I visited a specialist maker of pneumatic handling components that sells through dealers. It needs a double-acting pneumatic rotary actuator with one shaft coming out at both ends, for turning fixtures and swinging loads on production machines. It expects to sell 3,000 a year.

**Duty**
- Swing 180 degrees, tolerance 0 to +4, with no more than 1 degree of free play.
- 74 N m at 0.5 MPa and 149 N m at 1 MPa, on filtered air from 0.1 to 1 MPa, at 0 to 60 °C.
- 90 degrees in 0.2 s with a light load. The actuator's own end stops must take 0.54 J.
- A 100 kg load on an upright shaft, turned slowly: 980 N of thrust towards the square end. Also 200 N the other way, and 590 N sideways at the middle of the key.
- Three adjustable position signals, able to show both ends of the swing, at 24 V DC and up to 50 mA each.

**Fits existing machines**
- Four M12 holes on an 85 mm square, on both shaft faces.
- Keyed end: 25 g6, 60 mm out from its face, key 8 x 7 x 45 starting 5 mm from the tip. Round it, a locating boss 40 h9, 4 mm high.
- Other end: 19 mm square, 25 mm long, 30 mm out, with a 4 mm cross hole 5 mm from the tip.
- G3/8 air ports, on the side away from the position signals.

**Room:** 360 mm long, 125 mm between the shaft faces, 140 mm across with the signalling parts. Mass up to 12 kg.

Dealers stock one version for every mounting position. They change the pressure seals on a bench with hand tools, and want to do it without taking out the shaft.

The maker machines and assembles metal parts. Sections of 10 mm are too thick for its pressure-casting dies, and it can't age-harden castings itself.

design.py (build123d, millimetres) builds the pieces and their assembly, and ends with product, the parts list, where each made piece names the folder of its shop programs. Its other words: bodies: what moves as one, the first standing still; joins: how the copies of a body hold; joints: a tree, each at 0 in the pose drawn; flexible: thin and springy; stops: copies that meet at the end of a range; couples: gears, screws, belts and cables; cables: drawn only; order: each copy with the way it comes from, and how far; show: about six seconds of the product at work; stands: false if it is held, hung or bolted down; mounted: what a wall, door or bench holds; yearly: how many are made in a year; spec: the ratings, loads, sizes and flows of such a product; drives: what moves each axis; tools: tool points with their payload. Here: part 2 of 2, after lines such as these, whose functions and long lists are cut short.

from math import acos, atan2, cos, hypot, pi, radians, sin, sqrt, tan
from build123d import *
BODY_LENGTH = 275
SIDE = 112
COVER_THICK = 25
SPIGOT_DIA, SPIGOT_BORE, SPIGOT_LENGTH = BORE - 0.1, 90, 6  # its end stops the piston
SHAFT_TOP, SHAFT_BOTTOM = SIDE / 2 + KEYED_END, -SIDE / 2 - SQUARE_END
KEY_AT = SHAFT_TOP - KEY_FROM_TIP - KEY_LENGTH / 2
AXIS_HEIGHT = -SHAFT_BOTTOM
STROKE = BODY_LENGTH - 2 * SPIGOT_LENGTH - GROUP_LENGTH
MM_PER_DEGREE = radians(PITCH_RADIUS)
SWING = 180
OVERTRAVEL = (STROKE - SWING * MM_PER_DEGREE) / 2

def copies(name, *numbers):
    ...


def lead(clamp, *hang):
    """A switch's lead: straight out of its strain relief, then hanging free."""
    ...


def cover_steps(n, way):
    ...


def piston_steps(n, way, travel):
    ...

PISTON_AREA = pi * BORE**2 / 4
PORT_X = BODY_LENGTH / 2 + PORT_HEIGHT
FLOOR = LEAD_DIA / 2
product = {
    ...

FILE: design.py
    "couples": [{"follows": "swing", "drive": "stroke", "ratio": 1 / MM_PER_DEGREE, "between": ["Shaft-1", "Rack-1"]}],
    "stops": [{"joint": "stroke", "at": -OVERTRAVEL, "between": ["Piston-1", "Cover-1"]},
              {"joint": "stroke", "at": STROKE - OVERTRAVEL, "between": ["Piston-2", "Cover-2"]}],
    # Air on one piston at 0.5 and 1 MPa: 74 and 149 N m at the shaft after friction; 90 degrees in 0.2 s.
    "drives": [{"joint": "stroke", "by": ["Body-1", "Piston-1"], "rated": round(0.5 * PISTON_AREA), "peak": round(PISTON_AREA), "speed": 165, "brake": False}],
    # Load limits: 980 N of thrust, which is 100 kg on an upright shaft; 590 N across, 60 kg on a level one; and 0.54 J at the stops, which have no cushion.
    # Full load and full speed don't go together. The machine's meter-out throttles set the time for 90 degrees: 0.2 s up to 0.004 kg m2, 1 s up to 0.11,
    # and 3 s for a compact 100 kg (0.8 kg m2). Such a stop puts 164 N m through the teeth; more energy needs outside shock absorbers.
    "tools": [{"on": "Shaft-1", "at": [0, 0, AXIS_HEIGHT + SHAFT_TOP], "payload_kg": 100}],
    # Air: 0.1 to 1 MPa from the machine's 5/2 valve, which its emergency stop vents. Port A, in the left cover, turns the shaft clockwise
    # as seen on its keyed end; port B turns it back. Nothing holds a vented shaft.
    # Electrics: one rail, 24 V DC from the machine's controller, 50 mA at most for each switch. Each of the three reed switches has
    # a two-core lead of its own (brown to 24 V, blue to a controller input, which limits the current). There is no motor, brake, encoder or board.
    # The leads end loose, where the machine's wiring takes over.
    "cables": [
        lead(0, (-139, -63, 75), (-160, -63, 72), (-180, -63, 64), (-194, -64, 53), (-208, -68, 25), (-228, -80, FLOOR), (-275, -110, FLOOR)),
        lead(1, (21, -65, 69), (-7, -66, 55), (-41, -66, 33), (-76, -67, 13), (-114, -76, FLOOR), (-152, -92, FLOOR), (-180, -85, FLOOR), (-208, -86, FLOOR)),
        lead(2, (130, -68, 104), (123, -84, 107), (99, -95, 90), (71, -94, 65), (43, -89, 39), (12, -90, 20), (-15, -101, FLOOR),
             (-80, -189, FLOOR), (-117, -225, FLOOR), (-170, -236, FLOOR)),
    ],
    "order": [
        {"put": ["Body-1"]},
        {"put": ["Bearing outer ring-1", "Bearing inner ring-1"], "from": [0, 0, 1], "travel": SIDE + 5},  # pressed by its outer ring into the empty body
        # Each piston enters from its own end, with the seal's heel first, and no seal passes a bearing's opening.
        {"group": "rack", "steps": [
            {"put": ["Rack-1"]},
            {"put": copies("Dowel", 1, 2), "from": [-1, 0, 0], "travel": 15},
            {"put": copies("Dowel", 3, 4), "from": [1, 0, 0], "travel": 15},
            {"put": copies("Spring pin", 1, 2, 3, 4), "from": [0, 1, 0], "travel": 15},
            {"put": copies("Slider", 1, 2), "from": [0, 1, 0], "travel": 10},
            *piston_steps(2, 1, 15)]},
        {"put": ["@rack"], "from": [1, 0, 0], "travel": BODY_LENGTH - 20},  # greased; a fork on the right piston's two screw heads holds the teeth upright until the shaft is in
        *piston_steps(1, -1, 50),
        *cover_steps(1, -1),
        {"group": "shaft", "steps": [
            {"put": ["Shaft-1"]},
            {"put": ["Bearing outer ring-2", "Bearing inner ring-2"], "from": [0, 0, 1], "travel": 80},
            {"put": ["Retainer-1"], "from": [0, 0, 1], "travel": 80}]},  # a sleeve over the pinion backs the outer ring
        # The keyway is the timing mark: it faces the right cover, with the pistons at the left one. The teeth slide fully into mesh before the retainer is pressed home.
        {"put": ["@shaft"], "from": [0, 0, 1], "travel": 150},
        {"put": copies("Retainer screw", 1, 2, 3, 4), "from": [0, 0, 1], "travel": 20},  # 1.6 N m
        *cover_steps(2, 1),
        {"put": ["Key-1"], "from": [1, 0, 0], "travel": 10},
        {"put": copies("Rail", 1, 2), "from": [0, -1, 0], "travel": 10},
        {"put": copies("Rail screw", 1, 2, 3, 4), "from": [0, -1, 0], "travel": 15},
        {"put": copies("Switch nut", 1, 4), "from": [-1, 0, 0], "travel": 70},
        {"put": copies("Switch nut", 2, 3), "from": [1, 0, 0], "travel": 70},
        *({"put": [f"Switch {part}-{n}" for part in ("case", "core", "lamp")], "from": [0, -1, 0], "travel": 20} for n in (1, 2, 3)),
        {"put": copies("Switch screw", 1, 2, 3, 4), "from": [0, -1, 0], "travel": 15},
        {"put": ["Type label-1", *copies("Switch label", 1, 2, 3)], "from": [0, -1, 0], "travel": 10},
        {"put": copies("Mounting screw", 1, 2, 3, 4), "from": [0, 0, 1], "travel": 20},
    ],
    "show": [{"move": {"stroke": STROKE - OVERTRAVEL}, "seconds": 2}, {"move": {"stroke": 0}, "seconds": 2},
             {"move": {"stroke": STROKE - OVERTRAVEL}, "seconds": 1}, {"move": {"stroke": 0}, "seconds": 1}],
    "stands": False,
    "mounted": ["Body-1"],
    "spec": {
        "grams": 10400,
        "size": [BODY_LENGTH + 2 * COVER_THICK, None, SHAFT_TOP - SHAFT_BOTTOM],
        "volts": 24,
        "mates": [["Cover-1", "G3/8"], ["Cover-2", "G3/8"], ["Body-1", "M12"], ["Body-1", "holes 85"]],
        "work": [{"drive": "stroke", "by": "fluid", "out": "swing", "travel": SWING, "newtons": 74000, "rated": round(0.5 * PISTON_AREA)}],
        "loads": [{"in": "Body-1", "bar": 10}, {"joint": "swing", "newton_metres": 149},
                  {"on": "Shaft-1", "newtons": 590, "way": [0, -1, 0], "at": [0, 0, AXIS_HEIGHT + KEY_AT]},
                  {"on": "Shaft-1", "newtons": 980, "way": [0, 0, -1], "at": [0, 0, AXIS_HEIGHT + SHAFT_TOP]},
                  {"on": "Shaft-1", "newtons": 200, "way": [0, 0, 1], "at": [0, 0, AXIS_HEIGHT + SHAFT_TOP]}],
        "flows": [{"of": "air", "bar": 10, "in": [s * PORT_X, SIDE / 2 - 2, AXIS_HEIGHT], "out": [s * (BODY_LENGTH - SPIGOT_LENGTH) / 2, 0, AXIS_HEIGHT], "bore": 10}
                  for s in (-1, 1)],
    },
}
